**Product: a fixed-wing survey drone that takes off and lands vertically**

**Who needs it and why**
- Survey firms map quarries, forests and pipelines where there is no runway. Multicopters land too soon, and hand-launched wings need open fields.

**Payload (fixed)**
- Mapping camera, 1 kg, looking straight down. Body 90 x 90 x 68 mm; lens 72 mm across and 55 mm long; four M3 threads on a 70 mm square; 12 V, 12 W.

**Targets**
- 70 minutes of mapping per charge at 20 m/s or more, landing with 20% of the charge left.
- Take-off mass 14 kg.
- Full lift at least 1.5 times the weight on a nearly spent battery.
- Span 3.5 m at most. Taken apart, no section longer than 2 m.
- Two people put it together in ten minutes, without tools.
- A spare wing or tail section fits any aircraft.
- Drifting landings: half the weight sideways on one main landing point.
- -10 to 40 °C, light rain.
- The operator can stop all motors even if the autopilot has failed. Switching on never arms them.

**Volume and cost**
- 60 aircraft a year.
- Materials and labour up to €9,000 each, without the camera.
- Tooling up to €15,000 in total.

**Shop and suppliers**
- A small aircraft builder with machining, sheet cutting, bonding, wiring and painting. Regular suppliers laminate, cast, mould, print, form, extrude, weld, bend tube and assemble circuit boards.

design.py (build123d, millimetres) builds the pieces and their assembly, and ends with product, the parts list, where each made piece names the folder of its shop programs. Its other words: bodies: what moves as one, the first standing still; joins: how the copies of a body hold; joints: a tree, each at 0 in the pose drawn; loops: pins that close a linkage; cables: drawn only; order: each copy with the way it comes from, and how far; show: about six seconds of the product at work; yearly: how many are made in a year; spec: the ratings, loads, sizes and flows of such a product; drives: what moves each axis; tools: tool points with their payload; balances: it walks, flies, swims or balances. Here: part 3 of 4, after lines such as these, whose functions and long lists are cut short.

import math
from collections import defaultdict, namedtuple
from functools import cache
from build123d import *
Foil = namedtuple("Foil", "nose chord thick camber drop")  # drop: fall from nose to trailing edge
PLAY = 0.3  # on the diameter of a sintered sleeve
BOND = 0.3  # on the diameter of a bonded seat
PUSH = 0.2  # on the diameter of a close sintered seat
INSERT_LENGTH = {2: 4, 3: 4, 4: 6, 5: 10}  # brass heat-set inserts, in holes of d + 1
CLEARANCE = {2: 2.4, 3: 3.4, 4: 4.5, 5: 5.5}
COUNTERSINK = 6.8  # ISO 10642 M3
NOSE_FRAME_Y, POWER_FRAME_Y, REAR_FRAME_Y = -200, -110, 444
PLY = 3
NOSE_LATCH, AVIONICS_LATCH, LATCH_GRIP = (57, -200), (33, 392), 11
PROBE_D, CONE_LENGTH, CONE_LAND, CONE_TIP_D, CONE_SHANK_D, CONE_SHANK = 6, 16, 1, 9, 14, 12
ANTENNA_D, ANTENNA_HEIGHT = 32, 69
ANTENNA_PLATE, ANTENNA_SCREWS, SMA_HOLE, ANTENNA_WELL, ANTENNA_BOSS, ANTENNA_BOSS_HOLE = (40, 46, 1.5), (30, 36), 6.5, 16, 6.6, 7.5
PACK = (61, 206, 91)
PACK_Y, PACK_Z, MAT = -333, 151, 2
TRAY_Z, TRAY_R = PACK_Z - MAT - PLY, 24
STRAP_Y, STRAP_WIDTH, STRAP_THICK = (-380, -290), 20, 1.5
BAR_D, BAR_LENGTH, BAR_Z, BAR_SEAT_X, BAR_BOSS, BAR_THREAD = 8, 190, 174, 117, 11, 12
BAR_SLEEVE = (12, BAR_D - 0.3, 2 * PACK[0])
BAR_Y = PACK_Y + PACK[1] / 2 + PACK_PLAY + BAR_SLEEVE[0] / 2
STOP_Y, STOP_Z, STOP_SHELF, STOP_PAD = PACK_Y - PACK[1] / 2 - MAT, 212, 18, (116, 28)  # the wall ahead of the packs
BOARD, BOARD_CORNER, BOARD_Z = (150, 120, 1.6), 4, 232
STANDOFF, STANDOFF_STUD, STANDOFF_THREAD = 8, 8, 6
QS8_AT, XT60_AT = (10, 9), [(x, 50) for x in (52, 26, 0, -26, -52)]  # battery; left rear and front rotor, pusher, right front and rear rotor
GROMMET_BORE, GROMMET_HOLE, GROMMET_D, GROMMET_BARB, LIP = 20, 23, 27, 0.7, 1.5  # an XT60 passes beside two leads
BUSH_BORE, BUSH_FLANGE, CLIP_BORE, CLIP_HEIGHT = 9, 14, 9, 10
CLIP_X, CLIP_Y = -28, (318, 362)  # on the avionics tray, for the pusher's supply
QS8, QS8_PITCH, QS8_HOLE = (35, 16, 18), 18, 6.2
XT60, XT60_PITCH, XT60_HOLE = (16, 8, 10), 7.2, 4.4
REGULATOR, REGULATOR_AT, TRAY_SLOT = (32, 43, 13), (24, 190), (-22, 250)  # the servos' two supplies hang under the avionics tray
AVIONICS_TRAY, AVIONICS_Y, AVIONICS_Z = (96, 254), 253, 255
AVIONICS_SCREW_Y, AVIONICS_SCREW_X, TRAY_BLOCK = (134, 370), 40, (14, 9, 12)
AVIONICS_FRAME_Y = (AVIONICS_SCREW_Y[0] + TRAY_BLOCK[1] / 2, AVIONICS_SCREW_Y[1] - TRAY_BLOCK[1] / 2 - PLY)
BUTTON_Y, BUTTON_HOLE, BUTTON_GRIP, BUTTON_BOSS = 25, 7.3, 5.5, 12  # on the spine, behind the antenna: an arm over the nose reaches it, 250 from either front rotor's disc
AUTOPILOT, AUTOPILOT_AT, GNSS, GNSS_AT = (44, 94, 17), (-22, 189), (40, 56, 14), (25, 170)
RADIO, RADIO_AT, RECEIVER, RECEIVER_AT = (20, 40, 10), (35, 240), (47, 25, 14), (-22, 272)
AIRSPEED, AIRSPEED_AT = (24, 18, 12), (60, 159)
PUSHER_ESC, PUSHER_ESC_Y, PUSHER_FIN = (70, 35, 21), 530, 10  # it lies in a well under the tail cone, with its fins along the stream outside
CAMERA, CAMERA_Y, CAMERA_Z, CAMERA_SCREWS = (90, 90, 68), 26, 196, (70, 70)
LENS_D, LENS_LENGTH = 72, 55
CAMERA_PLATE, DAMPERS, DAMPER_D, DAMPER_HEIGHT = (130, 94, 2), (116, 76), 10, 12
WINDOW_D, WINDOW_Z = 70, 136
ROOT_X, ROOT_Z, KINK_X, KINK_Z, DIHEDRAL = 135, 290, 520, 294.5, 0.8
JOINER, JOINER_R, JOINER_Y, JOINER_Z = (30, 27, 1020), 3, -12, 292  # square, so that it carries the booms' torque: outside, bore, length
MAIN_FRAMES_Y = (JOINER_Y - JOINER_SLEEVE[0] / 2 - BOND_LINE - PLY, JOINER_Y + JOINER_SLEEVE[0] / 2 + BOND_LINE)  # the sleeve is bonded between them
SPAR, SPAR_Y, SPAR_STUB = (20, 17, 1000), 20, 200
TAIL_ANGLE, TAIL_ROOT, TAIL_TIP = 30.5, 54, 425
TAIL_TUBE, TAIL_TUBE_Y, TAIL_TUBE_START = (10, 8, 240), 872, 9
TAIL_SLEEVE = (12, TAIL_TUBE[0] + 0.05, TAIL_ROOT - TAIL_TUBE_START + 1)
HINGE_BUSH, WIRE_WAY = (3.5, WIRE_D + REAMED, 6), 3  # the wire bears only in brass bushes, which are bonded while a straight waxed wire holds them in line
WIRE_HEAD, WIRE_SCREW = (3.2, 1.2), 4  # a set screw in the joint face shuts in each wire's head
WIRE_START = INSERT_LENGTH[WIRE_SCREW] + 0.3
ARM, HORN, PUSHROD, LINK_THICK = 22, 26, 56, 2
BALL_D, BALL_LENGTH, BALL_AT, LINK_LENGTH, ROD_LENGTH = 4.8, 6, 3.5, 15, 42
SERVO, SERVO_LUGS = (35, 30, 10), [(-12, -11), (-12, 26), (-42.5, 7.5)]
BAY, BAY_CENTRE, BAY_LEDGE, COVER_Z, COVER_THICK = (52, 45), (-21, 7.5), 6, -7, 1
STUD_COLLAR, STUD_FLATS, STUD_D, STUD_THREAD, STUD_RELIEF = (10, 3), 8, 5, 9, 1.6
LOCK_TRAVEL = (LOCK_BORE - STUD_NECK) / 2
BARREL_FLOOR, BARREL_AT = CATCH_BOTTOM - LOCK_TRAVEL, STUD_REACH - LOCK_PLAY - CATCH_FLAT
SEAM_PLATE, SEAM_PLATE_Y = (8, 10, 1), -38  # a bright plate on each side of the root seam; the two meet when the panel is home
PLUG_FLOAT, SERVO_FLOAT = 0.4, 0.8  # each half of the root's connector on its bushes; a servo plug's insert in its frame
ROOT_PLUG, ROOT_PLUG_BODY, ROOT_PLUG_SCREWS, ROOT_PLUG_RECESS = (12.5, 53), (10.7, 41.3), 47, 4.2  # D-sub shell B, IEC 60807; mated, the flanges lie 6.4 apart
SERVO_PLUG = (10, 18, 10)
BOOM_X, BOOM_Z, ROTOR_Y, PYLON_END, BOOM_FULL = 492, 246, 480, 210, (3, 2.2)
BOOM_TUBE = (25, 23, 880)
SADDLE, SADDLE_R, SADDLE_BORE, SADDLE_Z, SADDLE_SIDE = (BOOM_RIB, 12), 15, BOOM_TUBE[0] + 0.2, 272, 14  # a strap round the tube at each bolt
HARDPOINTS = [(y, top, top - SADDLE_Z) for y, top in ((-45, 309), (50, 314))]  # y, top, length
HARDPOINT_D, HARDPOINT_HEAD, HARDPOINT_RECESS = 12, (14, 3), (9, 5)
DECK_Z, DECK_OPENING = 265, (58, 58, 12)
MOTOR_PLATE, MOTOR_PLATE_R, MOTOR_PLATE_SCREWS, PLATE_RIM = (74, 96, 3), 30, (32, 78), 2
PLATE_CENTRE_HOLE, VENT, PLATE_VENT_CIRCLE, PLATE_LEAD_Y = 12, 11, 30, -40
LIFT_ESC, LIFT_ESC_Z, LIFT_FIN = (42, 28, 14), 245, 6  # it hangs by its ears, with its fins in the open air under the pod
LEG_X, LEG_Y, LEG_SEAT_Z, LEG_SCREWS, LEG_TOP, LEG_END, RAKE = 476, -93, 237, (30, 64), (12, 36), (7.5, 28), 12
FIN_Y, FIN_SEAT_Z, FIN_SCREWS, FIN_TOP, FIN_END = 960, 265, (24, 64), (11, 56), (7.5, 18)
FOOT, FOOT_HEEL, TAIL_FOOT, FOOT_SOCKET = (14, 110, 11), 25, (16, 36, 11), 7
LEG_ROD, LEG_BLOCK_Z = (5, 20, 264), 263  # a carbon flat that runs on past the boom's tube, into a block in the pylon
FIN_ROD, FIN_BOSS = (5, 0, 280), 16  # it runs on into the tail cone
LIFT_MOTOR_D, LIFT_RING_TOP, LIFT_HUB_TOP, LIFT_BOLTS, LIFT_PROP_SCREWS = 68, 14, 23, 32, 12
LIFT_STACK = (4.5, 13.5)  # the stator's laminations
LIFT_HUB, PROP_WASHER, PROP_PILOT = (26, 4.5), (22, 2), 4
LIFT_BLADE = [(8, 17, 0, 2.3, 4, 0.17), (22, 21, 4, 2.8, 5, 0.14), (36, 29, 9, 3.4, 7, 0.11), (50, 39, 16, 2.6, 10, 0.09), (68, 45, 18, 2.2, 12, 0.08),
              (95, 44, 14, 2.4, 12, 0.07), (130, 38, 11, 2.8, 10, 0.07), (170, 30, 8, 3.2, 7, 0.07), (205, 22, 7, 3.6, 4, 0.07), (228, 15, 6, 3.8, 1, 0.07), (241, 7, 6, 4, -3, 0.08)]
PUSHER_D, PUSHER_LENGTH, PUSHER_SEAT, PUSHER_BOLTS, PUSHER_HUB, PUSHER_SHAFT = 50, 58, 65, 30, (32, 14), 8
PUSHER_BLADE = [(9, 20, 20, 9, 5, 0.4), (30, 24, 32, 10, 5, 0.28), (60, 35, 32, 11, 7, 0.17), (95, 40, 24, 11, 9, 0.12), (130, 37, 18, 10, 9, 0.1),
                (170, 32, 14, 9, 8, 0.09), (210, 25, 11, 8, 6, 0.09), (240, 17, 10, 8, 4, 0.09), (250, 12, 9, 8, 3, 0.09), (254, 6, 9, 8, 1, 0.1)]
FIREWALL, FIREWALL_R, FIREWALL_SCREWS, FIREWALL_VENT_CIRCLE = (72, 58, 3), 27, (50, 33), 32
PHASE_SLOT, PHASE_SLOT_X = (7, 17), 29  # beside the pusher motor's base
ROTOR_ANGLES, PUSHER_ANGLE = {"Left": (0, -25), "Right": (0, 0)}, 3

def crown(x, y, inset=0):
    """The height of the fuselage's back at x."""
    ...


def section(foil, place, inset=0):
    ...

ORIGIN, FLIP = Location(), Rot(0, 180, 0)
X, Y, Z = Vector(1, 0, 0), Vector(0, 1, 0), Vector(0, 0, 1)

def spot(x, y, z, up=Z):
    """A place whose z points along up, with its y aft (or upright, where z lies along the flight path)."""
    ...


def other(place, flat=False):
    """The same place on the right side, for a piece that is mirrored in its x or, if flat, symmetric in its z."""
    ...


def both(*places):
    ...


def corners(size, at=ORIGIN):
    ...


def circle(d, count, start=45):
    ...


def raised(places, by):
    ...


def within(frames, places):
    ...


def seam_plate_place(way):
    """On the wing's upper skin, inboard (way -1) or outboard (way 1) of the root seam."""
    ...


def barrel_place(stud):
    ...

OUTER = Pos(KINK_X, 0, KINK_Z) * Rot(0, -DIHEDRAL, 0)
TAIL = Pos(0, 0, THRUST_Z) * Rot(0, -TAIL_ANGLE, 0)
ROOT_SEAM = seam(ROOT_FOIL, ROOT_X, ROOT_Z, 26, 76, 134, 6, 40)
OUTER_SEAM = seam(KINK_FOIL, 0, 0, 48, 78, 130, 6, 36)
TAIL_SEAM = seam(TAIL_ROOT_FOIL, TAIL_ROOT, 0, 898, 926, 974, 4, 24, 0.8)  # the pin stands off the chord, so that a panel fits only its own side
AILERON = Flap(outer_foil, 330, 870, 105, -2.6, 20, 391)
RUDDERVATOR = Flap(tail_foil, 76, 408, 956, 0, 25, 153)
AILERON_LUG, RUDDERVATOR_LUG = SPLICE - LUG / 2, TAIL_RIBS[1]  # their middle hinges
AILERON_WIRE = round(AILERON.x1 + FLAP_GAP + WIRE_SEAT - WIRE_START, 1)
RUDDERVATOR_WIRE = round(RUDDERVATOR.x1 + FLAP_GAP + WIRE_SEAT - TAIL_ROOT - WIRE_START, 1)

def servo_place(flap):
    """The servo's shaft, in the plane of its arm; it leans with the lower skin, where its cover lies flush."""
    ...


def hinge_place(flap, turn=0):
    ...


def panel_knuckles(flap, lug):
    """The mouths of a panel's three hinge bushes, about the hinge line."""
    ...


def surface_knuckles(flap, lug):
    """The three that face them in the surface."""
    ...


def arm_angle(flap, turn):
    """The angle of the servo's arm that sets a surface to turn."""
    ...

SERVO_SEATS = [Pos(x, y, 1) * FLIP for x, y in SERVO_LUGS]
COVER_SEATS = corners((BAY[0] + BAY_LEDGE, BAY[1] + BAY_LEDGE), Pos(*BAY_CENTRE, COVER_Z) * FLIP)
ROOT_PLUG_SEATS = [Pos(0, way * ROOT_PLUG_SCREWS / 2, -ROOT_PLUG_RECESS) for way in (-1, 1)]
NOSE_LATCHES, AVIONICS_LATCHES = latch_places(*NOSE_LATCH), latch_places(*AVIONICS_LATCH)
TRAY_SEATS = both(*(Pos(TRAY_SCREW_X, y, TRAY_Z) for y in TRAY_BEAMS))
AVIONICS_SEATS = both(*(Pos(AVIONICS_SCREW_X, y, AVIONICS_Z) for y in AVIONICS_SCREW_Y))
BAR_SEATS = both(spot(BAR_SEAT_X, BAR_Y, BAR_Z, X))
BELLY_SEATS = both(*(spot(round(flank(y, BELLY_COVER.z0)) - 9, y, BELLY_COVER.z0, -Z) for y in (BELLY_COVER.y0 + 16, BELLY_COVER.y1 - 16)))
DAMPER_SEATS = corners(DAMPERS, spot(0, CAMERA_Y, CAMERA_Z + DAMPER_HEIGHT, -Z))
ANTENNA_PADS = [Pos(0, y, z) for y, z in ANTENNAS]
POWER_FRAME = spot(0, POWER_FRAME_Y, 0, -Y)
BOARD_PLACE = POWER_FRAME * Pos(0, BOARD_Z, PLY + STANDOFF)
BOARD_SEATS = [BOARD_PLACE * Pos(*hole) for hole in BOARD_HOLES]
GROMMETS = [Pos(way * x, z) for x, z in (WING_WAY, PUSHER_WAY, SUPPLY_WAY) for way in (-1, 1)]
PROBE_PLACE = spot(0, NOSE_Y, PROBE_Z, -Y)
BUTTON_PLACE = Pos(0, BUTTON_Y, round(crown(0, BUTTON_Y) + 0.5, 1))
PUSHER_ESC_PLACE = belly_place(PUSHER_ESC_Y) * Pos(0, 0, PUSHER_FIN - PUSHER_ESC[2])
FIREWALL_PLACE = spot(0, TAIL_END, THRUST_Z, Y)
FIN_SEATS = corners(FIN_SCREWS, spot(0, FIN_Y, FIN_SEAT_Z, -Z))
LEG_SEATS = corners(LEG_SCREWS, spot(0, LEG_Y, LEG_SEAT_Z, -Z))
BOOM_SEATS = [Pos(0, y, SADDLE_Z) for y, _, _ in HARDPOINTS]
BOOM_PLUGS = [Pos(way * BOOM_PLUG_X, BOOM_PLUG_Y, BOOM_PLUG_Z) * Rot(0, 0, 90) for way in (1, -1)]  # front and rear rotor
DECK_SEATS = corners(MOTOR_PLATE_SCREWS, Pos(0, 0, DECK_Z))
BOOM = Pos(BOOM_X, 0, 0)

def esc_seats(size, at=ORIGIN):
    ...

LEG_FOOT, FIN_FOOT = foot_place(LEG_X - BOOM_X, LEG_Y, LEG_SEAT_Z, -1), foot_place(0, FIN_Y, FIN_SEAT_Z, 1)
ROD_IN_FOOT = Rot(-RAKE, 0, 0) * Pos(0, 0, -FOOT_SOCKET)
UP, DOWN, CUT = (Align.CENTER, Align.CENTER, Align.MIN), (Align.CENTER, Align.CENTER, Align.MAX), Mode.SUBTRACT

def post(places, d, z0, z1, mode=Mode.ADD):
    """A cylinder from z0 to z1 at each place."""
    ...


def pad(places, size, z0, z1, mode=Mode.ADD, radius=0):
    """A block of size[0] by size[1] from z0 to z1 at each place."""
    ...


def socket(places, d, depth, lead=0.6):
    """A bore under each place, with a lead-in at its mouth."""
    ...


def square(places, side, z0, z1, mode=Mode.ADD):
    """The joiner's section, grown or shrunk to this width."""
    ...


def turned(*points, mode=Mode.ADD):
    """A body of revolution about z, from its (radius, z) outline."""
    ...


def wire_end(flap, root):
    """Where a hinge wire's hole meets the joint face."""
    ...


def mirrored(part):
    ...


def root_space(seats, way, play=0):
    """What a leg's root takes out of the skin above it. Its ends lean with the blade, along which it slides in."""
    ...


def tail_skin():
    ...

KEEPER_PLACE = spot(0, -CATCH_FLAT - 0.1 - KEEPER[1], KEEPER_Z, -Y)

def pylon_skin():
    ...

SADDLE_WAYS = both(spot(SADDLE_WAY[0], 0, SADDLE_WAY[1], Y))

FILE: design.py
def make_motor_plate():
    rim = [side - PLAY for side in DECK_OPENING[:2]]
    with BuildPart() as plate:
        pad([ORIGIN], MOTOR_PLATE, 0, MOTOR_PLATE[2], radius=MOTOR_PLATE_R)
        pad([ORIGIN], rim, -PLATE_RIM, 0, radius=DECK_OPENING[2])  # locates in the pod
        pad([ORIGIN], [side - 2 * PLATE_RIM for side in rim], -PLATE_RIM, 0, CUT, DECK_OPENING[2] - PLATE_RIM)
        Hole(PLATE_CENTRE_HOLE / 2)
        with Locations(*circle(LIFT_BOLTS, 4)):  # motor base, 4 x M4 on 32
            Hole(CLEARANCE[4] / 2)
        with Locations(*circle(PLATE_VENT_CIRCLE, 4, 0), (0, PLATE_LEAD_Y)):  # under the motor's own vents; its leads pass beside its base
            Hole(VENT / 2)
        with Locations(*corners(MOTOR_PLATE_SCREWS, Pos(0, 0, MOTOR_PLATE[2]))):
            CounterSinkHole(CLEARANCE[3] / 2, COUNTERSINK / 2, counter_sink_angle=90)
    return plate.part


def make_propeller_washer():
    with BuildPart() as washer:
        with BuildSketch():
            Circle(PROP_WASHER[0] / 2)
            Circle(PROP_PILOT / 2 + 0.1, mode=CUT)
            with Locations(*circle(LIFT_PROP_SCREWS, 2, 0)):
                Circle(1.6, mode=CUT)
        extrude(amount=PROP_WASHER[1])
    return washer.part


def leg_section(size):
    SlotOverall(size[1], size[0], rotation=90)


def fin_section(size):
    Ellipse(size[0] / 2, size[1] / 2)


def strut(skin, seats, way, foot, shape, end, top):
    """A blade on a root that is cut from the skin above it."""
    height = seats[0].position.Z - FOOT[2]
    with BuildPart() as leg:
        add(root_space(seats, way))
        add(skin, mode=Mode.INTERSECT)
        for z, size in ((0, end), (height, top)):
            with BuildSketch(Plane(foot * Pos(0, z * math.tan(math.radians(RAKE)), z))):
                shape(size)
        loft()
        post(seats, CLEARANCE[3], -1, 3, CUT)
        post(seats, 6.4, 2, 15, CUT)
    return leg.part


@cache
def make_left_leg():
    with BuildPart() as leg:
        add(strut(pylon_skin(), LEG_SEATS, -1, LEG_FOOT, leg_section, LEG_END, LEG_TOP))
        pad([LEG_FOOT * ROD_IN_FOOT], [side + BOND for side in LEG_ROD[:2]], 0, LEG_ROD[2], CUT)
        post([spot(0, LEG_Y, BOOM_Z, Y)], BOOM_TUBE[0] + BOND, -50, 50, CUT)
    return leg.part


def make_right_leg():
    return mirrored(make_left_leg())


def make_tail_fin():
    with BuildPart() as fin:
        add(strut(tail_skin(), FIN_SEATS, 1, FIN_FOOT, fin_section, FIN_END, FIN_TOP))
        post([FIN_FOOT * ROD_IN_FOOT], FIN_ROD[0] + BOND, 0, FIN_ROD[2], CUT)
    return fin.part


def sole(size, top, heel=0):
    """A rounded foot that narrows upward to its blade."""
    width, length, height = size
    for z, y, (a, b) in ((-height, heel, (width - 5, length - 8)), (2 - height, heel, (width - 1, length - 2)), (4.5 - height, heel, (width, length)),
                         (-3, heel / 2, (width - 3, (length + top[1]) / 2)), (0, 0, top)):
        with BuildSketch(Plane(Pos(0, y, z))) as level:
            Ellipse(a / 2, b / 2)
        yield level.sketch


def make_foot():
    """A short skid; its toe keeps the aircraft from nosing over."""
    with BuildPart() as foot:
        loft(list(sole(FOOT, (LEG_END[0] + 1.5, LEG_END[1] + 10), FOOT_HEEL)), ruled=True)
        pad([ROD_IN_FOOT], [side + BOND for side in LEG_ROD[:2]], 0, 12, CUT)
    return foot.part


def make_tail_foot():
    with BuildPart() as foot:
        loft(list(sole(TAIL_FOOT, FIN_END)), ruled=True)
        post([ROD_IN_FOOT], FIN_ROD[0] + BOND, 0, 10, CUT)
    return foot.part


# ---------------------------------------------------------------- bought units


def bearing(bore, outside):
    """A shielded ball bearing, 5 wide."""
    r0, r1 = bore / 2 + 0.02, outside / 2
    with BuildPart() as ring:
        turned((r0, 0), (r0 + 1.3, 0), (r0 + 1.3, 0.4), (r1 - 1.1, 0.4), (r1 - 1.1, 0), (r1, 0),
               (r1, 5), (r1 - 1.1, 5), (r1 - 1.1, 4.6), (r0 + 1.3, 4.6), (r0 + 1.3, 5), (r0, 5))
    return ring.part


def stator(bore, outside, z0, z1, teeth):
    """A laminated stack with a coil on each tooth."""
    yoke, coil = bore + 3, (outside - bore) / 2 - 3
    with BuildPart() as stack:
        post([ORIGIN], yoke, z0, z1)
        pad(circle(yoke + coil - 0.6, teeth, 0), (coil + 0.6, 0.8 * math.pi * yoke / teeth), z0 - 2, z1 + 2)
        pad(circle(outside - 2, teeth, 0), (1.6, 0.72 * math.pi * outside / teeth), z0, z1)
        Hole(bore / 2)
    return stack.part


def make_lift_motor_base():
    with BuildPart() as base:
        turned((7.5, 0), (33, 0), (33, 2.4), (22, 2.4), (22, LIFT_STACK[1]), (20.5, LIFT_STACK[1]), (20.5, 6), (9.5, 6), (9.5, 15), (7.5, 15), (7.5, 10), (6.5, 10), (6.5, 7), (7.5, 7))
        post(circle(LIFT_BOLTS, 4), 4, 0, 6, CUT)
        post(circle(PLATE_VENT_CIRCLE, 4, 0), 9, 0, 6, CUT)
        pad([Pos(0, -31)], (9, 8), 0, 3, CUT)  # the leads leave sideways here
    return base.part


def make_lift_motor_stator():
    return stator(44, 60, *LIFT_STACK, 24)


def make_lift_motor_magnets():
    with BuildPart() as ring:
        post([ORIGIN], LIFT_MOTOR_D, 3, LIFT_RING_TOP)
        Hole(LIFT_MOTOR_D / 2 - 1.5)
        pad(circle(63.4, 28), (2.2, 5.5), LIFT_STACK[0] - 0.4, LIFT_STACK[1] + 0.4)
    return ring.part


def make_lift_motor_bell():
    r, top, pilot = LIFT_MOTOR_D / 2, LIFT_HUB_TOP, PROP_PILOT / 2
    with BuildPart() as bell:
        turned((0, 1.2), (4.2, 1.2), (4.2, 1.95), (3, 1.95), (3, 15), (4.2, 15), (4.2, 16), (10, 16), (12, 19), (r - 2, 18.8), (r - 2, LIFT_RING_TOP), (r, LIFT_RING_TOP),
               (r, 19.6), (r - 2, 20.6), (12, 21), (12, top), (pilot, top), (pilot, top + 6.5), (0, top + 6.5))
        pad([place * spot(0, 0, 17, X) for place in circle(2 * r, 8, 22.5)], (2.4, 17), -5, 1, CUT, 1.1)
        post(circle(46, 8, 22.5), 12, 18, top, CUT)
        post(circle(LIFT_PROP_SCREWS, 2, 0), 3, top - 6.3, top, CUT)
    return bell.part


def make_lift_motor_bearing():
    return bearing(6, 15)


def make_pusher_motor_base():
    with BuildPart() as base:
        turned((8, 0), (PUSHER_D / 2 - 1, 0), (PUSHER_D / 2, 2), (PUSHER_D / 2, 7), (10, 7), (10, 50), (8, 50), (8, 45), (7, 45), (7, 7), (8, 7))
        post(circle(PUSHER_BOLTS, 4), 4, 0, 7, CUT)
        post(circle(FIREWALL_VENT_CIRCLE, 4, 0), 9, 0, 7, CUT)
        pad([Pos(PUSHER_D / 2, 0)], (4, 11), 2.5, 7, CUT)  # the leads leave sideways here
    return base.part


def make_pusher_motor_stator():
    return stator(20, 41, 13, 43, 12)


def make_pusher_motor_bell():
    r, shaft, end = PUSHER_D / 2, PUSHER_SHAFT / 2, PUSHER_SEAT + PUSHER_HUB[1] + 14
    with BuildPart() as bell:
        turned((0, 1), (5.2, 1), (5.2, 1.95), (shaft, 1.95), (shaft, 50), (5.2, 50), (5.2, 52), (r - 2, 52), (r - 2, 8), (r, 8), (r, PUSHER_LENGTH - 5),
               (r - 6, PUSHER_LENGTH), (13, PUSHER_LENGTH), (13, PUSHER_SEAT), (shaft, PUSHER_SEAT), (shaft, end), (0, end))
        pad(circle(44.2, 14), (2.4, 7), 12, 44)
        post(circle(36, 6), 7, 51, PUSHER_LENGTH, CUT)
    return bell.part


def make_pusher_motor_bearing():
    return bearing(PUSHER_SHAFT, 16)


def propeller(rows, hub, holes):
    """Two blades that pull toward +z when they turn clockwise."""
    blade = Solid.make_loft([section(Foil(-chord / 4, chord, thick, 0.04, 0), Pos(r, -lead, z) * Rot(-angle, 0, 0)) for r, chord, angle, z, lead, thick in rows])
    with BuildPart() as blades:
        Cylinder(hub[0] / 2, hub[1], align=UP)
        with PolarLocations(0, 2):
            add(blade)
        for places, d in holes:
            post(places, d, -1, hub[1] + 1, CUT)
    return blades.part


@cache
def make_clockwise_propeller():
    return propeller(LIFT_BLADE, LIFT_HUB, [([ORIGIN], PROP_PILOT + 0.05), (circle(LIFT_PROP_SCREWS, 2, 0), 3.2)])


def make_anticlockwise_propeller():
    return mirrored(make_clockwise_propeller())


def make_pusher_propeller():
    return propeller(PUSHER_BLADE, PUSHER_HUB, [([ORIGIN], PUSHER_SHAFT + 0.1)])


def controller(size, screw, fin, lengthwise=False):
    """A motor controller with a finned lid and two ears."""
    grooves = [Rot(0, 0, 90 * lengthwise) * Pos(x, 0, size[2]) for x in range(-15, 16, 5)]
    with BuildPart() as case:
        pad([ORIGIN], size, 0, size[2], radius=2)
        pad([ORIGIN], (size[0] + 13, 8), 0, 2, radius=3)
        pad(grooves, (3, size[0]), -fin, 0, CUT)
        post(esc_seats(size), CLEARANCE[screw], 0, 2, CUT)
    return case.part


def make_lift_controller():
    return controller(LIFT_ESC, 2, LIFT_FIN)


def make_pusher_controller():
    return controller(PUSHER_ESC, 3, PUSHER_FIN, True)


def make_servo():
    length, width, thick = SERVO
    with BuildPart() as case:
        pad([Pos(-4 - length / 2, BAY_CENTRE[1])], (length, width), -thick / 2, thick / 2, radius=1)
        pad([Pos(-12, BAY_CENTRE[1])], (6, 43), -1, 1, radius=2.9)
        pad([Pos(-40, BAY_CENTRE[1])], (11, 6), -1, 1, radius=2.9)
        post([Pos(*lug) for lug in SERVO_LUGS], 2.2, -1, 1, CUT)
        post([spot(-4, 0, 0, X)], 5.05, -6, 0, CUT)
    return case.part


def make_servo_arm():
    """The servo's output shaft, along x, with its arm along y."""
    with BuildPart() as arm:
        with BuildSketch(Plane.YZ):
            Polygon((0, -4), (ARM, -2.6), (ARM, 2.6), (0, 4), align=None)
            Circle(4.5)
            with Locations((ARM, 0)):
                Circle(3)
                Circle(1.05, mode=CUT)
        extrude(amount=LINK_THICK / 2, both=True)
        post([spot(0, 0, 0, X)], 8, -3.9, 0)
        post([spot(0, 0, 0, X)], 5, -9.9, 0)
    return arm.part


def make_link_ball():
    with BuildPart() as ball:
        with Locations((0, 0, BALL_AT)):
            Sphere(BALL_D / 2)
        post([ORIGIN], 3.2, 0, BALL_LENGTH)
        post([ORIGIN], 4.6, 0, 1)
        Hole(1.05)
    return ball.part


def make_ball_link():
    with BuildPart() as link:
        post([ORIGIN], 8, -1.5, 1.5)
        post([spot(0, 0, 0, Y)], 4.4, 3.3, LINK_LENGTH)
        Sphere(BALL_D / 2 + 0.03, mode=CUT)
        post([spot(0, 0, 0, Y)], 2, 6, LINK_LENGTH, CUT)
    return link.part


def root_connector(plug):
    """D-sub 9W4: a pair of power contacts for each rotor, and five for signals. The screws clamp its two captive bushes, on which the flange floats."""
    face = 1 - ROOT_PLUG_RECESS
    with BuildPart() as shell:
        pad([ORIGIN], ROOT_PLUG, 0.1 - ROOT_PLUG_RECESS, face - 0.1, radius=1)
        pad([ORIGIN], ROOT_PLUG_BODY, -SERVO_PLUG[2] - 2, face - 0.1, radius=2.5)
        if plug:
            pad([ORIGIN], (9.4, 40), face - 0.1, face + 5.9, radius=2.5)
            pad([ORIGIN], (8.3, 39), face, face + 5.9, CUT, 2)
        else:
            pad([ORIGIN], (7.9, 38.4), face - 0.1, face + 6.2, radius=2)
            chamfer(shell.edges().group_by(Axis.Z)[-1], 0.8)
        post(ROOT_PLUG_SEATS, 4.6, 0, 1)
        post(ROOT_PLUG_SEATS, 2.3, 0, 1, CUT)
    return shell.part


def make_root_socket():
    return root_connector(False)


def make_root_plug():
    return root_connector(True)


def servo_connector(plug):
    """The socket's funnels draw the plug's floating insert into line."""
    with BuildPart() as shell:
        pad([ORIGIN], SERVO_PLUG, -SERVO_PLUG[2], 0)
        contacts, opening = [Pos(x, y) for x in (-1.8, 1.8) for y in (-4, 0, 4)], [side - 2 for side in SERVO_PLUG[:2]]
        if plug:
            pad([ORIGIN], opening, 1 - SERVO_PLUG[2], 0, CUT)
            pad([ORIGIN], [side - 2 * SERVO_FLOAT for side in opening], 1 - SERVO_PLUG[2], 0)
            post(contacts, 1.2, 0, 5)
        else:
            socket(contacts, 1.5, 6, SERVO_FLOAT)
    return shell.part


def make_servo_socket():
    return servo_connector(False)


def make_servo_plug():
    return servo_connector(True)


def keyed(size, inset, z0, z1, mode=Mode.ADD):
    """The outline of a power connector, with two corners cut off as its key."""
    with BuildSketch(Plane.XY.offset(z0)) as plan:
        Rectangle(size[0] - 2 * inset, size[1] - 2 * inset)
        chamfer(plan.vertices().group_by(Axis.X)[0], 2)
    extrude(plan.sketch, z1 - z0, mode=mode)


def power_socket(size):
    with BuildPart() as shell:
        keyed(size, 0, 0, size[2])
        keyed(size, 0.8, 3, size[2], CUT)
    return shell.part


def power_plug(size):
    with BuildPart() as shell:
        keyed(size, 0.78, 3.5, size[2])
        keyed(size, 0, size[2], 2 * size[2])
    return shell.part


def make_battery_socket():
    return power_socket(QS8)


def make_battery_plug():
    return power_plug(QS8)


def make_power_socket():
    return power_socket(XT60)


def make_power_plug():
    return power_plug(XT60)


def make_standoff():
    with BuildPart() as standoff:
        hexagon(5.5, -STANDOFF, 0)
        post([ORIGIN], 3, -STANDOFF, -STANDOFF - STANDOFF_STUD)
        post([ORIGIN], 3, 0, -STANDOFF_THREAD, CUT)
    return standoff.part


def make_grommet():
    bore, groove, r = GROMMET_BORE / 2, GROMMET_HOLE / 2, GROMMET_D / 2
    with BuildPart() as grommet:
        turned((bore, -2), (groove - 0.5, -2), (groove + GROMMET_BARB, -0.5), (groove + GROMMET_BARB, 0), (groove, 0), (groove, PLY), (r, PLY), (r, PLY + LIP), (bore, PLY + LIP))
        fillet(grommet.edges().group_by(Axis.Z)[-1], 1)
    return grommet.part


def make_lead_bush():
    """Lines the hole by which a motor's leads pass its plate."""
    with BuildPart() as bush:
        post([ORIGIN], VENT - PUSH, 0.2 - MOTOR_PLATE[2], 0)
        post([ORIGIN], BUSH_FLANGE, 0, LIP)
        socket([Pos(0, 0, LIP)], BUSH_BORE, LIP + MOTOR_PLATE[2])
    return bush.part


def make_slot_bush():
    with BuildPart() as bush:
        for grow, z0, z1, mode in ((-PUSH, 0.2 - FIREWALL[2], 0, Mode.ADD), (3, 0, LIP, Mode.ADD), (-2, -FIREWALL[2], LIP, CUT)):
            with BuildSketch(Plane.XY.offset(z0)):
                SlotOverall(PHASE_SLOT[1] + grow, PHASE_SLOT[0] + grow, rotation=90)
            extrude(amount=z1 - z0, mode=mode)
    return bush.part


def make_cable_clip():
    ring = [spot(0, 0, CLIP_HEIGHT, Y)]
    with BuildPart() as clip:
        pad([ORIGIN], (16, 10), 0, 2, radius=2)
        pad([ORIGIN], (4, 4), 0, CLIP_HEIGHT)
        post(ring, CLIP_BORE + 3, -2, 2)
        post(ring, CLIP_BORE, -2, 2, CUT)
    return clip.part


def case(size, radius=2):
    with BuildPart() as box:
        pad([ORIGIN], size, 0, size[2], radius=radius)
        chamfer(box.edges().group_by(Axis.Z)[-1], radius / 3)
    return box.part


def make_autopilot():
    with BuildPart() as pilot:
        add(case(AUTOPILOT, 3))
        pad([ORIGIN], (38, 38), AUTOPILOT[2], AUTOPILOT[2] + 22, radius=3)  # the damped, heated sensor block
        pad([Pos(x, y, AUTOPILOT[2]) for x in (-10, 10) for y in (-38, -28, 28, 38)], (12, 4.5), -4, 0, CUT)
    return pilot.part


def make_satellite_receiver():
    return case(GNSS, 3)


def make_telemetry_radio():
    return case(RADIO)


def make_control_receiver():
    return case(RECEIVER)


def make_servo_regulator():
    return case(REGULATOR)


def make_airspeed_sensor():
    with BuildPart() as sensor:
        add(case(AIRSPEED))
        post([Pos(x, 0) for x in (-3, 3)], 2.5, AIRSPEED[2], AIRSPEED[2] + 4)
    return sensor.part


def make_arming_button():
    with BuildPart() as button:
        for d, z0, z1 in ((10, -14, -BUTTON_GRIP), (7, -BUTTON_GRIP, 3.5), (4, 3.5, 8)):
            post([ORIGIN], d, z0, z1)
        pad([Pos(x, 0) for x in (-2, 2)], (2, 0.6), -19, -14)
    return button.part


def make_button_nut():
    return nut(7, 10, 2)


def make_battery_pack():
    with BuildPart() as pack:
        Box(*PACK, align=UP)
        fillet(pack.edges().filter_by(Axis.Y), 4)
    return pack.part


def make_battery_strap():
    inside = (2 * PACK[0], PACK[2] + MAT + PLY)
    with BuildPart() as strap:
        pad([ORIGIN], [side + 2 * STRAP_THICK for side in inside], -STRAP_WIDTH / 2, STRAP_WIDTH / 2, radius=1 + STRAP_THICK)
        pad([ORIGIN], inside, -STRAP_WIDTH / 2, STRAP_WIDTH / 2, CUT, 1)
    return strap.part


def make_camera():
    r = LENS_D / 2
    with BuildPart() as camera:
        add(case(CAMERA, 6))
        turned((0, 0), (0, 5 - LENS_LENGTH), (r - 12, 4 - LENS_LENGTH), (r - 6, -LENS_LENGTH), (r - 3, -LENS_LENGTH), (r - 3, -30), (r, -27), (r, 0))
        post(corners(CAMERA_SCREWS), 3, 0, 6, CUT)
    return camera.part


def make_camera_damper():
    with BuildPart() as damper:
        turned((0, -5), (1.5, -5), (1.5, 0), (DAMPER_D / 2, 0), (DAMPER_D / 2, 2), (DAMPER_D / 2 - 1, DAMPER_HEIGHT / 2), (DAMPER_D / 2, DAMPER_HEIGHT - 2),
               (DAMPER_D / 2, DAMPER_HEIGHT), (1.5, DAMPER_HEIGHT), (1.5, DAMPER_HEIGHT - 5), (0, DAMPER_HEIGHT - 5))
    return damper.part


def make_camera_window():
    with BuildPart() as glass:
        Cylinder(WINDOW_D / 2, 2, align=UP)
    return glass.part


def make_antenna():
    r = ANTENNA_D / 2
    with BuildPart() as antenna:
        turned((3.175, 0), (r + 0.5, 0), (r + 0.5, 18), (r, 19), (r, ANTENNA_HEIGHT), (0, ANTENNA_HEIGHT), (0, 6), (3.175, 6))
        fillet(antenna.edges().group_by(Axis.Z)[-1], 4)
    return antenna.part


def hexagon(across, z0, z1, mode=Mode.ADD):
    with BuildSketch(Plane.XY.offset(z0)) as plan:
        RegularPolygon(across / 2, 6, major_radius=False)
    extrude(plan.sketch, z1 - z0, mode=mode)


def make_antenna_socket():
    with BuildPart() as jack:
        post([ORIGIN], 6.35, -8, 10)
        hexagon(11, 0, 2.5)
        post([ORIGIN], 8, 2.5, 4.5)
    return jack.part


def make_antenna_nut():
    return nut(6.35, 8, 2)


def make_probe():
    with BuildPart() as probe:
        turned((1, -22), (PROBE_D / 2, -22), (PROBE_D / 2, 66), (1.8, 70), (1, 70))
        post([spot(0, 0, 50, X)], 0.8, -4, 4, CUT)  # static ports
    return probe.part


def tube(outside, bore, length):
    with BuildPart() as stock:
        Cylinder(outside / 2, length, align=UP)
        if bore:
            Hole(bore / 2)
    return stock.part


def square_tube(outside, bore, length):
    with BuildPart() as stock:
        square([ORIGIN], outside, 0, length)
        square([ORIGIN], bore, 0, length, CUT)
    return stock.part


def make_leg_rod():
    with BuildPart() as flat:
        Box(*LEG_ROD, align=UP)
    return flat.part


def screw(d, length, head, height, key, crowned):
    r = head / 2
    top = [(r, 0.15 * height), (0.8 * r, 0.65 * height), (0.45 * r, height)] if crowned else [(r, 0.9 * height), (0.9 * r, height)]
    with BuildPart() as bolt:
        turned((0, -length), (0.38 * d, -length), (d / 2, 0.12 * d - length), (d / 2, 0), (r, 0), *top, (0, height))
        hexagon(key, 0.45 * height, height, CUT)
    return bolt.part


def button_screw(d, length):
    return screw(d, length, 1.9 * d, 0.55 * d, {3: 2, 4: 2.5, 5: 3}[d], True)


def cap_screw(d, length):
    return screw(d, length, {2: 3.8, 3: 5.5, 4: 7, 5: 8.5}[d], d, {2: 1.5, 3: 2.5, 4: 3, 5: 4}[d], False)


def make_countersunk_screw():
    with BuildPart() as bolt:
        turned((0, -8), (1.2, -8), (1.5, -7.7), (1.5, -1.86), (3.36, 0), (0, 0))
        hexagon(2, -1.3, 0, CUT)
    return bolt.part


def set_screw(d, length, tip, key):
    with BuildPart() as bolt:
        turned((0, -length), (tip / 2, -length), (d / 2, (d - tip) / 2 - length), (d / 2, 0), (0, 0))
        hexagon(key, -0.4 * length, 0, CUT)
    return bolt.part


def make_wing_screw():
    with BuildPart() as bolt:
        turned((0, -17), (1.5, -17), (2, -16.5), (2, 0), (4, 0), (4, 2), (0, 2))
        with BuildSketch(Plane.YZ) as blade:
            Polygon((-3.5, 2), (3.5, 2), (8, 17), (-8, 17), align=None)
            fillet(blade.vertices().group_by(Axis.Y)[-1], 4)
        extrude(amount=1.25, both=True)
    return bolt.part


def nut(d, across, height, collar=0):
    with BuildPart() as body:
        hexagon(across, 0, height)
        if collar:
            post([ORIGIN], 0.94 * across, height, collar)
        Hole(d / 2)
    return body.part


def insert(d):
    with BuildPart() as bush:
        Cylinder((d + 1) / 2, INSERT_LENGTH[d], align=DOWN)
        Hole(d / 2)
    return bush.part


def dowel(d, length):
    with BuildPart() as pin:
        Cylinder(d / 2, length, align=UP)
        chamfer(pin.edges().filter_by(GeomType.CIRCLE), d / 10)
    return pin.part


def make_pushrod():
    with BuildPart() as rod:
        Cylinder(1, ROD_LENGTH, align=DOWN)
    return rod.part


# ---------------------------------------------------------------- putting it together

PLACES, JOINS, BODIES, JOINTS, LOOPS, DRIVES, CABLES = defaultdict(list), [], {"frame": []}, [], [], [], []
SIDES, ROTORS, CLOCKWISE = {"Left": 1, "Right": -1}, {}, ("left front rotor", "right rear rotor")


def xyz(vector):
    return [round(v, 4) + 0.0 for v in vector]


def along(place, way=Z):
    """A direction of a place, in the aircraft."""
    return (place * Pos(way)).position - place.position


def sided(side, places, flat=False):
    return list(places) if side == "Left" else [other(place, flat) for place in places]


def copies(piece, places):
    """Adds a piece at these places, and names the copies."""
    first = len(PLACES[piece]) + 1
    PLACES[piece] += places
    return [f"{piece}-{first + k}" for k in range(len(places))]


def fit(steps, piece, places, travel=20, way=None, glue=None, press=None, **more):
    """Steps that bring a piece to each place, down the place's own z unless a way is given."""
    names = copies(piece, places)
    for name, place in zip(names, places):
        step = {"put": [name], "from": xyz(along(place) if way is None else way), "travel": travel, **more}
        if name != names[0] and steps[-1]["from"] == step["from"]:
            steps[-1]["put"].append(name)
        else:
            steps.append(step)
        JOINS.extend([name, host, kind] for host, kind in ((glue, "glue"), (press, "press")) if host)
    return names


def begin(piece, place):
    """The first piece of a group that is built aside."""
    name, = copies(piece, [place])
    return name, [{"put": [name]}]


def bring(steps, group, own_steps, way, travel, **more):
    steps += [{"group": group, "steps": own_steps}, {"put": ["@" + group], "from": xyz(way), "travel": travel, **more}]


def inserts(steps, host, d, places):
    fit(steps, f"Insert M{d}", places, INSERT_LENGTH[d] + 2, press=host)  # knurled, and melted in with a hot tip


def hinge(name, on, place, way, copies_in_it, limits=None):
    BODIES[name] = copies_in_it
    JOINTS.append({"name": name, "type": "hinge", "on": on, "moves": name, "at": xyz(place.position), "axis": xyz(along(place, way)), **({"range": limits} if limits else {})})


def fit_connector(steps, host, place, kind, power):
    if power:
        fit(steps, f"Root {kind}", [place])
        fit(steps, "Tapping screw", raised(within([place], ROOT_PLUG_SEATS), 1))
    else:
        fit(steps, f"Servo {kind}", [place], glue=host)


def fit_inboard_face(steps, host, side, frame, fittings, shoe_name, power=False):
    stud, pin, plug = sided(side, within([frame], fittings[:3]))
    inserts(steps, host, STUD_D, [stud])
    fit(steps, "Lock stud", [stud])
    fit(steps, shoe_name, [pin], 10, glue=host)
    fit_connector(steps, host, plug, "socket", power)


def fit_outboard_face(steps, host, side, frame, fittings, pin_name, power=False):
    """Pin, lock and plug. Gives the way in which the lock's button gives to the stud."""
    _, pin, plug = sided(side, within([frame], [place * FLIP for place in fittings[:3]]))
    place, = sided(side, [frame * barrel_place(fittings.stud)])
    fit(steps, pin_name, raised([pin], -fittings.pin_length / 2), 25, glue=host)
    barrel, lock = begin("Lock barrel", place)
    fit(lock, "Lock spring", raised([place], BARREL_FLOOR), 25)
    button, = fit(lock, "Lock button", [place], 25)
    fit(lock, "Set screw M2x3", [place * KEEPER_PLACE], 6)
    bring(steps, barrel.lower(), lock, along(place), 25)
    JOINS.append([barrel, host, "glue"])
    fit_connector(steps, host, plug, "plug", power)
    return {button: xyz(along(place) * -LOCK_TRAVEL)}

def fit_seam_plate(steps, side, way):
    places = sided(side, [seam_plate_place(way)])
    fit(steps, "Seam plate", places, 10)
    fit(steps, "Plate screw", raised(places, SEAM_PLATE[2]), 10)


def fit_bushes(steps, host, side, line, mouths):
    return fit(steps, "Hinge bush", sided(side, within([line], mouths)), HINGE_BUSH[2] + 0.5, glue=host)


def fit_wire(steps, host, side, piece, frame, flap, root, length):
    """A hinge wire, and the set screw that shuts it in."""
    mouth, = sided(side, [frame * wire_end(flap, root)])
    inserts(steps, host, WIRE_SCREW, [mouth])
    fit(steps, piece, [mouth * Pos(0, 0, -WIRE_START) * FLIP], length + 10, along(mouth))
    fit(steps, "Set screw M4x6", [mouth], 10)


def fit_antenna(steps, host, place):
    seats = corners(ANTENNA_SCREWS, place)
    inserts(steps, host, 2, seats)
    plate, base = begin("Antenna plate", place)
    fit(base, "Antenna socket", raised([place], ANTENNA_PLATE[2]))
    fit(base, "Antenna nut", [place * FLIP])
    bring(steps, plate.lower(), base, Z, 20)
    fit(steps, "Screw M2x6", raised(seats, ANTENNA_PLATE[2]))
    fit(steps, "Antenna", raised([place], ANTENNA_PLATE[2] + 4.5))


def fit_leg(steps, host, pieces, place, seats, foot, rod_length):
    """A blade with its rod and foot; the rod's free end slides into the host."""
    inserts(steps, host, 3, seats)
    leg, blade = begin(pieces[0], place)
    down = -along(foot * ROD_IN_FOOT)
    rod, = fit(blade, pieces[1], [foot * ROD_IN_FOOT], rod_length + 5, down, glue=leg)
    fit(blade, pieces[2], [foot], 15, down, glue=rod)
    bring(steps, leg.lower(), blade, down, 50)
    fit(steps, "Screw M3x6", raised(seats, 2))


def fit_surface(steps, side, name, frame, flap, lug, turn):
    """A control surface with its horn and bushes, brought into its cove from behind."""
    place = frame * hinge_place(flap, turn)
    surface, own = begin(f"{side} {name}", *sided(side, [place]))
    horn = sided(side, [place * Pos(flap.horn_x, 0, 0)])
    moving = [surface, *fit(own, "Horn", horn, 20, -along(horn[0]), glue=surface), *fit_bushes(own, surface, side, place, surface_knuckles(flap, lug))]
    bring(steps, surface.lower(), own, Y, 90)
    hinge(surface[:-2].lower(), "frame", horn[0], X, moving, [-flap.travel - turn, flap.travel - turn])


def fit_servo(steps, host, side, name, frame, flap, turn):
    """A servo in its bay, and the pushrod from its arm to the horn."""
    name, bay = f"{side} {name}".lower(), frame * servo_place(flap)
    arm = frame * Pos(servo_place(flap).position) * Rot(arm_angle(flap, turn), 0, 0)
    eyes = [(arm * Pos(LINK_THICK / 2, ARM, 0)).position, (frame * hinge_place(flap, turn) * Pos(flap.horn_x + LINK_THICK / 2, 0, -HORN)).position]
    out = along(frame, X)
    balls = sided(side, [Plane(a, x_dir=(b - a).cross(out), z_dir=out).location for a, b in (eyes, eyes[::-1])])
    lugs, rim = (sided(side, within([bay], seats)) for seats in (SERVO_SEATS, COVER_SEATS))
    down, out = along(lugs[0]), along(balls[0])
    inserts(steps, host, 2, lugs + rim)
    servo = copies("Servo", sided(side, [bay], True)) + copies("Servo arm", sided(side, [arm], True))
    steps.append({"put": servo, "from": xyz(down), "travel": 30})
    fit(steps, "Screw M2x6", raised(lugs, 2))
    fit(steps, "Servo cover", sided(side, raised([bay], COVER_Z - COVER_THICK / 2), True), 30, down)
    fit(steps, "Screw M2x6", raised(rim, COVER_THICK))
    rod, own = begin("Pushrod", balls[0] * spot(0, (PUSHROD + ROD_LENGTH) / 2, BALL_AT, Y))
    jam_nuts = [copy for place in balls for copy in fit(own, "Nut M2", [place * spot(0, LINK_LENGTH, BALL_AT, Y)], 15, -along(place, Y))]
    links, ends = copies("Ball link", raised(balls, BALL_AT)), copies("Link ball", balls)
    own += [{"put": [link, end], "from": xyz(-along(place, Y)), "travel": 15} for link, end, place in zip(links, ends, balls)]
    bring(steps, rod.lower(), own, out, 15)
    screws = fit(steps, "Screw M2x10", raised(balls, BALL_LENGTH))
    nuts = fit(steps, "Nut M2", [place * Pos(0, 0, -LINK_THICK) * FLIP for place in balls], 5)
    BODIES[name] += [ends[1], screws[1], nuts[1]]
    swing = [round(arm_angle(flap, way * flap.travel) - arm_angle(flap, turn), 1) for way in (-1, 1)]
    hinge(name + " servo", "frame", *sided(side, [arm]), X, [servo[1], ends[0], screws[0], nuts[0]], swing)
    hinge(name + " rod", name + " servo", balls[0] * Pos(0, 0, BALL_AT), Z, [rod, *jam_nuts, *links])
    LOOPS.append({"between": [name + " rod", name], "at": xyz((balls[1] * Pos(0, 0, BALL_AT)).position), "axis": xyz(out)})
    DRIVES.append({"joint": name + " servo", "by": servo, "rated": 0.5, "peak": 1.05, "speed": 400, "brake": False})


def fit_lift_drive(steps, arm, name, place, angle):
    """Controller, plate and motor in a boom's pod. Keeps the place of the propeller in ROTORS."""
    ears, rim = within([place], esc_seats(LIFT_ESC, Pos(0, 0, LIFT_ESC_Z))), within([place], DECK_SEATS)
    inserts(steps, arm, 2, ears)
    inserts(steps, arm, 3, rim)
    fit(steps, "Lift controller", [place * Pos(0, 0, LIFT_ESC_Z + 2) * FLIP], 40, Z)
    fit(steps, "Screw M2x6", raised(ears, 2), 30)
    deck = place * Pos(0, 0, DECK_Z)
    motor = deck * Pos(0, 0, MOTOR_PLATE[2])
    plate, own = begin("Motor plate", deck)
    fit(own, "Lead bush", [deck * Pos(0, PLATE_LEAD_Y) * FLIP], 10, glue=plate)
    fixed = copies("Lift motor base", [motor]) + copies("Lift motor stator", [motor]) + copies("Lift motor bearing", [motor * Pos(0, 0, z) for z in (2, 10)])
    motor *= Rot(0, 0, angle)
    turning = copies("Lift motor bell", [motor]) + copies("Lift motor magnets", [motor])
    own.append({"put": fixed + turning, "from": xyz(Z), "travel": 20})
    fit(own, "Screw M4x8", within([deck * FLIP], circle(LIFT_BOLTS, 4)))
    bring(steps, plate.lower(), own, Z, 20)
    fit(steps, "Countersunk screw", raised(rim, MOTOR_PLATE[2]), 30)
    hinge(name, "frame", motor, Z, turning)
    DRIVES.append({"joint": name, "by": [fixed[0], turning[0]], "rated": 1.2, "peak": 1.7, "speed": 46500, "brake": False})
    ROTORS[name] = motor * Pos(0, 0, LIFT_HUB_TOP)


def fit_boom(steps, side):
    at, = sided(side, [BOOM])
    pylon, boom = begin(f"{side} pylon", at)
    saddles = []
    for seat in BOOM_SEATS:
        saddle, own = begin("Boom saddle", at * seat)
        fit(own, "Saddle liner", sided(side, [BOOM * seat * SADDLE_WAYS[0] * Pos(0, 0, -SADDLE[1] / 2)]), glue=saddle)
        bring(boom, saddle.lower(), own, Z, 60)
        saddles.append(saddle)
    spine, = fit(boom, "Boom tube", [at * spot(0, -BOOM_TUBE[2] / 2, BOOM_Z, Y)], 670, glue=pylon)
    JOINS.extend([saddle, host, "glue"] for saddle in saddles for host in (pylon, spine))
    for place in within([at], BOOM_PLUGS):
        outlet, = fit(boom, "Power socket", [place], glue=pylon)
        fit(boom, "Power plug", [place], press=outlet)  # plugged in by hand and held by its sprung contacts
    for end, way, angle in zip(("front", "rear"), (-1, 1), ROTOR_ANGLES[side]):
        place = at * Pos(0, way * ROTOR_Y, 0) * Rot(0, 0, 90 + 90 * way)
        arm, = fit(boom, "Boom arm", [place], 240, Y * way, glue=spine)
        JOINS.append([arm, pylon, "glue"])
        fit_lift_drive(boom, arm, f"{side.lower()} {end} rotor", place, angle)
    fit_leg(boom, pylon, (f"{side} leg", "Leg rod", "Foot"), at, within([at], LEG_SEATS), *sided(side, [BOOM * LEG_FOOT]), LEG_ROD[2])
    bring(steps, f"{side.lower()} boom", boom, -Z, 60)


def fit_wing(steps, side):
    inner, own = begin(f"{side} inner panel", ORIGIN)
    pressed = fit_outboard_face(own, inner, side, ORIGIN, ROOT_SEAM, "Root pin", True)
    fit_inboard_face(own, inner, side, OUTER, OUTER_SEAM, "Wing shoe")
    fit_seam_plate(own, side, 1)
    heads = sided(side, [BOOM * Pos(0, y, top) for y, top, _ in HARDPOINTS])
    for piece, place in zip(("Front hardpoint", "Rear hardpoint"), heads):
        fit(own, piece, [place], 45, glue=inner)
    fit_boom(own, side)
    for piece, place in zip(("Screw M5x40", "Screw M5x45"), heads):
        fit(own, piece, raised([place], -HARDPOINT_RECESS[1]), 50)
    bring(steps, f"{side.lower()} inner wing", own, X * SIDES[side], JOINER[2] / 2 - ROOT_X + 10, aside=pressed)

    frame, spar = sided(side, [OUTER, OUTER * spot(-SPAR_STUB, SPAR_Y, 0, X)])
    outer, own = begin(f"{side} outer panel", frame)
    pressed = fit_outboard_face(own, outer, side, OUTER, OUTER_SEAM, "Outer pin")
    fit(own, "Spar", [spar], 820, -along(spar), glue=outer)  # as far as the groove in the sleeve
    tip, = fit(own, f"{side} tip panel", [frame], 340, along(spar), glue=outer)
    for host, mouth in zip((outer, outer, tip), panel_knuckles(AILERON, AILERON_LUG)):
        fit_bushes(own, host, side, OUTER * hinge_place(AILERON), [mouth])
    fit_surface(own, side, "aileron", OUTER, AILERON, AILERON_LUG, 0)
    fit_wire(own, outer, side, "Aileron wire", OUTER, AILERON, 0, AILERON_WIRE)
    fit_servo(own, outer, side, "aileron", OUTER, AILERON, 0)
    bring(steps, f"{side.lower()} outer wing", own, along(spar), SPAR_STUB + 10, aside=pressed)


def fit_tail_panel(steps, side, turn):
    frame, joiner = sided(side, [TAIL, TAIL * spot(TAIL_TUBE_START, TAIL_TUBE_Y, 0, X)])
    fin, own = begin(f"{side} tail panel", frame)
    pressed = fit_outboard_face(own, fin, side, TAIL, TAIL_SEAM, "Tail pin")
    fit(own, "Tail joiner", [joiner], TAIL_TUBE[2], -along(joiner), glue=fin)
    fit_bushes(own, fin, side, TAIL * hinge_place(RUDDERVATOR), panel_knuckles(RUDDERVATOR, RUDDERVATOR_LUG))
    fit_surface(own, side, "ruddervator", TAIL, RUDDERVATOR, RUDDERVATOR_LUG, turn)
    fit_wire(own, fin, side, "Ruddervator wire", TAIL, RUDDERVATOR, TAIL_ROOT, RUDDERVATOR_WIRE)
    fit_servo(own, fin, side, "ruddervator", TAIL, RUDDERVATOR, turn)
    bring(steps, f"{side.lower()} tail", own, along(joiner), TAIL_ROOT, aside=pressed)


def on_board(x, y, height=0):
    return BOARD_PLACE * Pos(x, y, BOARD[2] + height)


def fit_power_frame(steps):
    frame, wall = begin("Power frame", POWER_FRAME)
    fit(wall, "Grommet", within([POWER_FRAME], GROMMETS), 10)
    fit(wall, "Standoff", BOARD_SEATS)
    fit(wall, "Locknut M3", [seat * Pos(0, 0, -STANDOFF - PLY) * FLIP for seat in BOARD_SEATS], 10)
    fit(wall, "Airspeed sensor", [POWER_FRAME * Pos(*AIRSPEED_AT, PLY)], glue=frame)  # foam tape
    bring(steps, "power frame", wall, X, 260)
    return frame


def fit_power_board(steps):
    """The board comes and goes by the nose hatch, and all its screws face the battery bay."""
    board, own = begin("Power board", BOARD_PLACE)
    way_in = [xyz(Y * -30), xyz(Z * 190)]
    sockets = fit(own, "Power socket", [on_board(*at) for at in XT60_AT])
    inlet = fit(own, "Battery socket", [on_board(*QS8_AT)])
    JOINS.extend([name, board, "solder"] for name in sockets + inlet)
    steps += [{"group": "power board", "steps": own}, {"put": ["@power board"], "path": way_in}]
    steps += [{"put": [bolt], "path": way_in} for bolt in copies("Screw M3x6", raised(BOARD_SEATS, BOARD[2]))]
    for at, name in zip(XT60_AT, sockets):
        plug, = copies("Power plug", [on_board(*at)])
        steps.append({"put": [plug], "path": way_in})
        JOINS.append([plug, name, "press"])  # plugged in by hand and held by its sprung contacts


def fit_liners(steps):
    """Rims and strips go into the right half from its open side. Gives their names."""
    names = []
    for piece, d, seats in (("Battery cradle", 3, TRAY_SEATS), ("Camera bay", 3, DAMPER_SEATS + BELLY_SEATS),
                            ("Nose rim", 4, raised(NOSE_LATCHES, -LATCH_GRIP)), ("Avionics rim", 4, raised(AVIONICS_LATCHES, -LATCH_GRIP))):
        name, own = begin(piece, ORIGIN)
        inserts(own, name, d, seats)
        bring(steps, piece.lower(), own, X, 260)
        names.append(name)
    for piece in ("Nose block", "Spine strip", "Keel strip"):
        names += fit(steps, piece, [ORIGIN], 260, X)
    fit(steps, "Arming button", [BUTTON_PLACE], 20, -Z)
    fit(steps, "Button nut", [BUTTON_PLACE], 10)
    return names


def fit_frames(steps):
    """The frames follow, each between its lugs. Gives their names."""
    names = [fit_power_frame(steps)]
    for piece, y in (("Nose frame", NOSE_FRAME_Y), *zip(("Front main frame", "Main frame"), MAIN_FRAMES_Y), ("Rear frame", REAR_FRAME_Y)):
        names += fit(steps, piece, [spot(0, y, 0, Y)], 260, X)
    for piece, y, screw_y in zip(("Front avionics frame", "Rear avionics frame"), AVIONICS_FRAME_Y, AVIONICS_SCREW_Y):
        name, own = begin(piece, spot(0, y, 0, Y))
        seats = both(Pos(AVIONICS_SCREW_X, screw_y, AVIONICS_Z))
        for seat, block in zip(seats, fit(own, "Tray block", seats, glue=name)):
            inserts(own, block, 3, [seat])
        bring(steps, piece.lower(), own, X, 260)
        names.append(name)
    return names


def fit_avionics(steps):
    tray, own = begin("Avionics tray", Pos(0, 0, AVIONICS_Z))
    top = AVIONICS_Z + PLY
    for piece, at in (("Autopilot", AUTOPILOT_AT), ("Satellite receiver", GNSS_AT), ("Telemetry radio", RADIO_AT), ("Control receiver", RECEIVER_AT)):
        fit(own, piece, [Pos(*at, top)], glue=tray)  # foam tape
    fit(own, "Servo regulator", both(Pos(*REGULATOR_AT, AVIONICS_Z) * FLIP), glue=tray)  # foam tape
    fit(own, "Cable clip", [Pos(CLIP_X, y, top) for y in CLIP_Y], glue=tray)
    bring(steps, "avionics", own, Z, 130)
    fit(steps, "Screw M3x8", raised(AVIONICS_SEATS, PLY), 100)


def fit_camera(steps):
    fit(steps, "Camera damper", DAMPER_SEATS, 90)
    underside = Pos(0, CAMERA_Y, CAMERA_Z - CAMERA_PLATE[2])
    _, own = begin("Camera plate", underside)
    fit(own, "Camera", [Pos(0, CAMERA_Y, CAMERA_Z)], LENS_LENGTH + 5)
    fit(own, "Screw M3x6", corners(CAMERA_SCREWS, underside * FLIP))
    bring(steps, "camera", own, -Z, 150)
    fit(steps, "Screw M3x6", raised(DAMPER_SEATS, DAMPER_HEIGHT + CAMERA_PLATE[2]), 80)
    cover, own = begin("Belly cover", ORIGIN)
    fit(own, "Camera window", [Pos(0, CAMERA_Y, WINDOW_Z)], 40, glue=cover)
    bring(steps, "belly cover", own, -Z, 50)
    fit(steps, "Screw M3x6", raised(BELLY_SEATS, 2))


def fit_nose(steps):
    cone, = fit(steps, "Probe cone", [PROBE_PLACE], glue="Nose block-1")
    fit(steps, "Probe", [PROBE_PLACE], 45, glue=cone)
    tray, = fit(steps, "Battery tray", [Pos(0, 0, TRAY_Z)], 220)
    fit(steps, "Countersunk screw", raised(TRAY_SEATS, PLY), 200)
    fit(steps, "Battery mat", [Pos(0, PACK_Y, PACK_Z - MAT)], 220, glue=tray)
    fit(steps, "Battery pad", [spot(0, STOP_Y, STOP_Z - STOP_PAD[1] / 2, Y)], 180, Vector(0, 1, 2).normalized(), glue="Battery cradle-1")
    middle_of_bar = spot(0, BAR_Y, BAR_Z, X)
    bar, own = begin("Stop bar", middle_of_bar)
    fit(own, "Bar sleeve", raised([middle_of_bar], -BAR_SLEEVE[2] / 2), BAR_LENGTH, press=bar)
    bring(steps, "stop bar", own, Z, 200)
    fit(steps, "Screw M4x30", BAR_SEATS, 35)


def fit_tail_cone(steps):
    cone, own = begin("Tail section", ORIGIN)
    for side in SIDES:
        fit(own, "Tail sleeve", sided(side, [TAIL * spot(TAIL_ROOT - TAIL_SLEEVE[2], TAIL_TUBE_Y, 0, X)]), TAIL_ROOT, glue=cone)
        fit_inboard_face(own, cone, side, TAIL, TAIL_SEAM, "Tail shoe")
    fit_antenna(own, cone, ANTENNA_PADS[1])
    ears = esc_seats(PUSHER_ESC, PUSHER_ESC_PLACE)
    inserts(own, cone, 3, ears)
    fit(own, "Pusher controller", [PUSHER_ESC_PLACE])
    fit(own, "Screw M3x6", raised(ears, 2))
    rim = corners(FIREWALL_SCREWS, FIREWALL_PLACE)
    inserts(own, cone, 3, rim)
    wall, drive = begin("Firewall", FIREWALL_PLACE)
    fit(drive, "Slot bush", [FIREWALL_PLACE * Pos(PHASE_SLOT_X, 0) * FLIP], 10, glue=wall)
    motor = FIREWALL_PLACE * Pos(0, 0, FIREWALL[2])
    fixed = copies("Pusher motor base", [motor]) + copies("Pusher motor stator", [motor]) + copies("Pusher motor bearing", [motor * Pos(0, 0, z) for z in (2, 45)])
    turning = copies("Pusher motor bell", [motor])
    drive.append({"put": fixed + turning, "from": xyz(Y), "travel": 20})
    fit(drive, "Screw M4x8", within([FIREWALL_PLACE * FLIP], circle(PUSHER_BOLTS, 4)))
    bring(own, "pusher drive", drive, Y, 20)
    fit(own, "Screw M3x8", raised(rim, FIREWALL[2]), 70)
    hinge("pusher", "frame", motor, Z, turning)
    DRIVES.append({"joint": "pusher", "by": [fixed[0], turning[0]], "rated": 1.2, "peak": 2.4, "speed": 39000, "brake": False})
    fit_leg(own, cone, ("Tail fin", "Fin rod", "Tail foot"), ORIGIN, FIN_SEATS, FIN_FOOT, FIN_ROD[2])
    bring(steps, "tail cone", own, X, 160)
    return cone


def build_fuselage():
    """Everything is bonded into the right half; the left half closes it, and the wing roots go on from outside."""
    right, steps = begin("Right skin", ORIGIN)
    inside = [*fit_liners(steps), *fit_frames(steps), fit_tail_cone(steps)]
    left, = fit(steps, "Left skin", [ORIGIN], 140, X, glue=right)
    seat, = fit(steps, "Antenna seat", [ORIGIN])
    JOINS.extend([name, skin, "glue"] for name in [*inside, seat] for skin in (left, right))
    fit_antenna(steps, seat, ANTENNA_PADS[0])
    sleeve, = fit(steps, "Joiner sleeve", [spot(-ROOT_X, JOINER_Y, JOINER_Z, X)], 2 * ROOT_X + 10)
    JOINS.extend([sleeve, frame, "glue"] for frame in ("Front main frame-1", "Main frame-1"))
    for side, skin in zip(SIDES, (left, right)):
        root, own = begin(f"{side} wing root", ORIGIN)
        fit_inboard_face(own, root, side, ORIGIN, ROOT_SEAM, "Wing shoe", True)
        fit_seam_plate(own, side, -1)
        bring(steps, root.lower(), own, X * SIDES[side], 60)
        JOINS.extend([root, name, "glue"] for name in (skin, sleeve))
    return steps


def fit_hatch(steps, piece, hatch, latches):
    """Its tongue goes in first, then its rear swings down."""
    pivot = [0, hatch.y0 - 5, round(crown(0, hatch.y0))]
    _, own = begin(piece, ORIGIN)
    washers = fit(own, "Retaining washer", [latch * Pos(0, 0, 1 - LATCH_GRIP) * FLIP for latch in latches], 10)
    bring(steps, piece.lower(), own, Vector(0, 1, 0.35).normalized(), 40, turn={"at": pivot, "axis": xyz(X), "angle": 8})
    JOINS.extend([washer, bolt, "press"] for washer, bolt in zip(washers, fit(steps, "Wing screw", latches)))


def fit_propellers(steps):
    for name, place in ROTORS.items():
        washer = place * Pos(0, 0, LIFT_HUB[1])
        BODIES[name] += fit(steps, "Clockwise propeller" if name in CLOCKWISE else "Anticlockwise propeller", [place])
        BODIES[name] += fit(steps, "Propeller washer", [washer])
        BODIES[name] += fit(steps, "Screw M3x12", raised(within([washer], circle(LIFT_PROP_SCREWS, 2, 0)), PROP_WASHER[1]))
    back = FIREWALL_PLACE * Pos(0, 0, FIREWALL[2] + PUSHER_SEAT + PUSHER_HUB[1])
    BODIES["pusher"] += fit(steps, "Pusher propeller", [back * FLIP * Rot(0, 0, PUSHER_ANGLE)], 35, Y)
    BODIES["pusher"] += fit(steps, "Washer M8", [back]) + fit(steps, "Locknut M8", raised([back], 1.6))
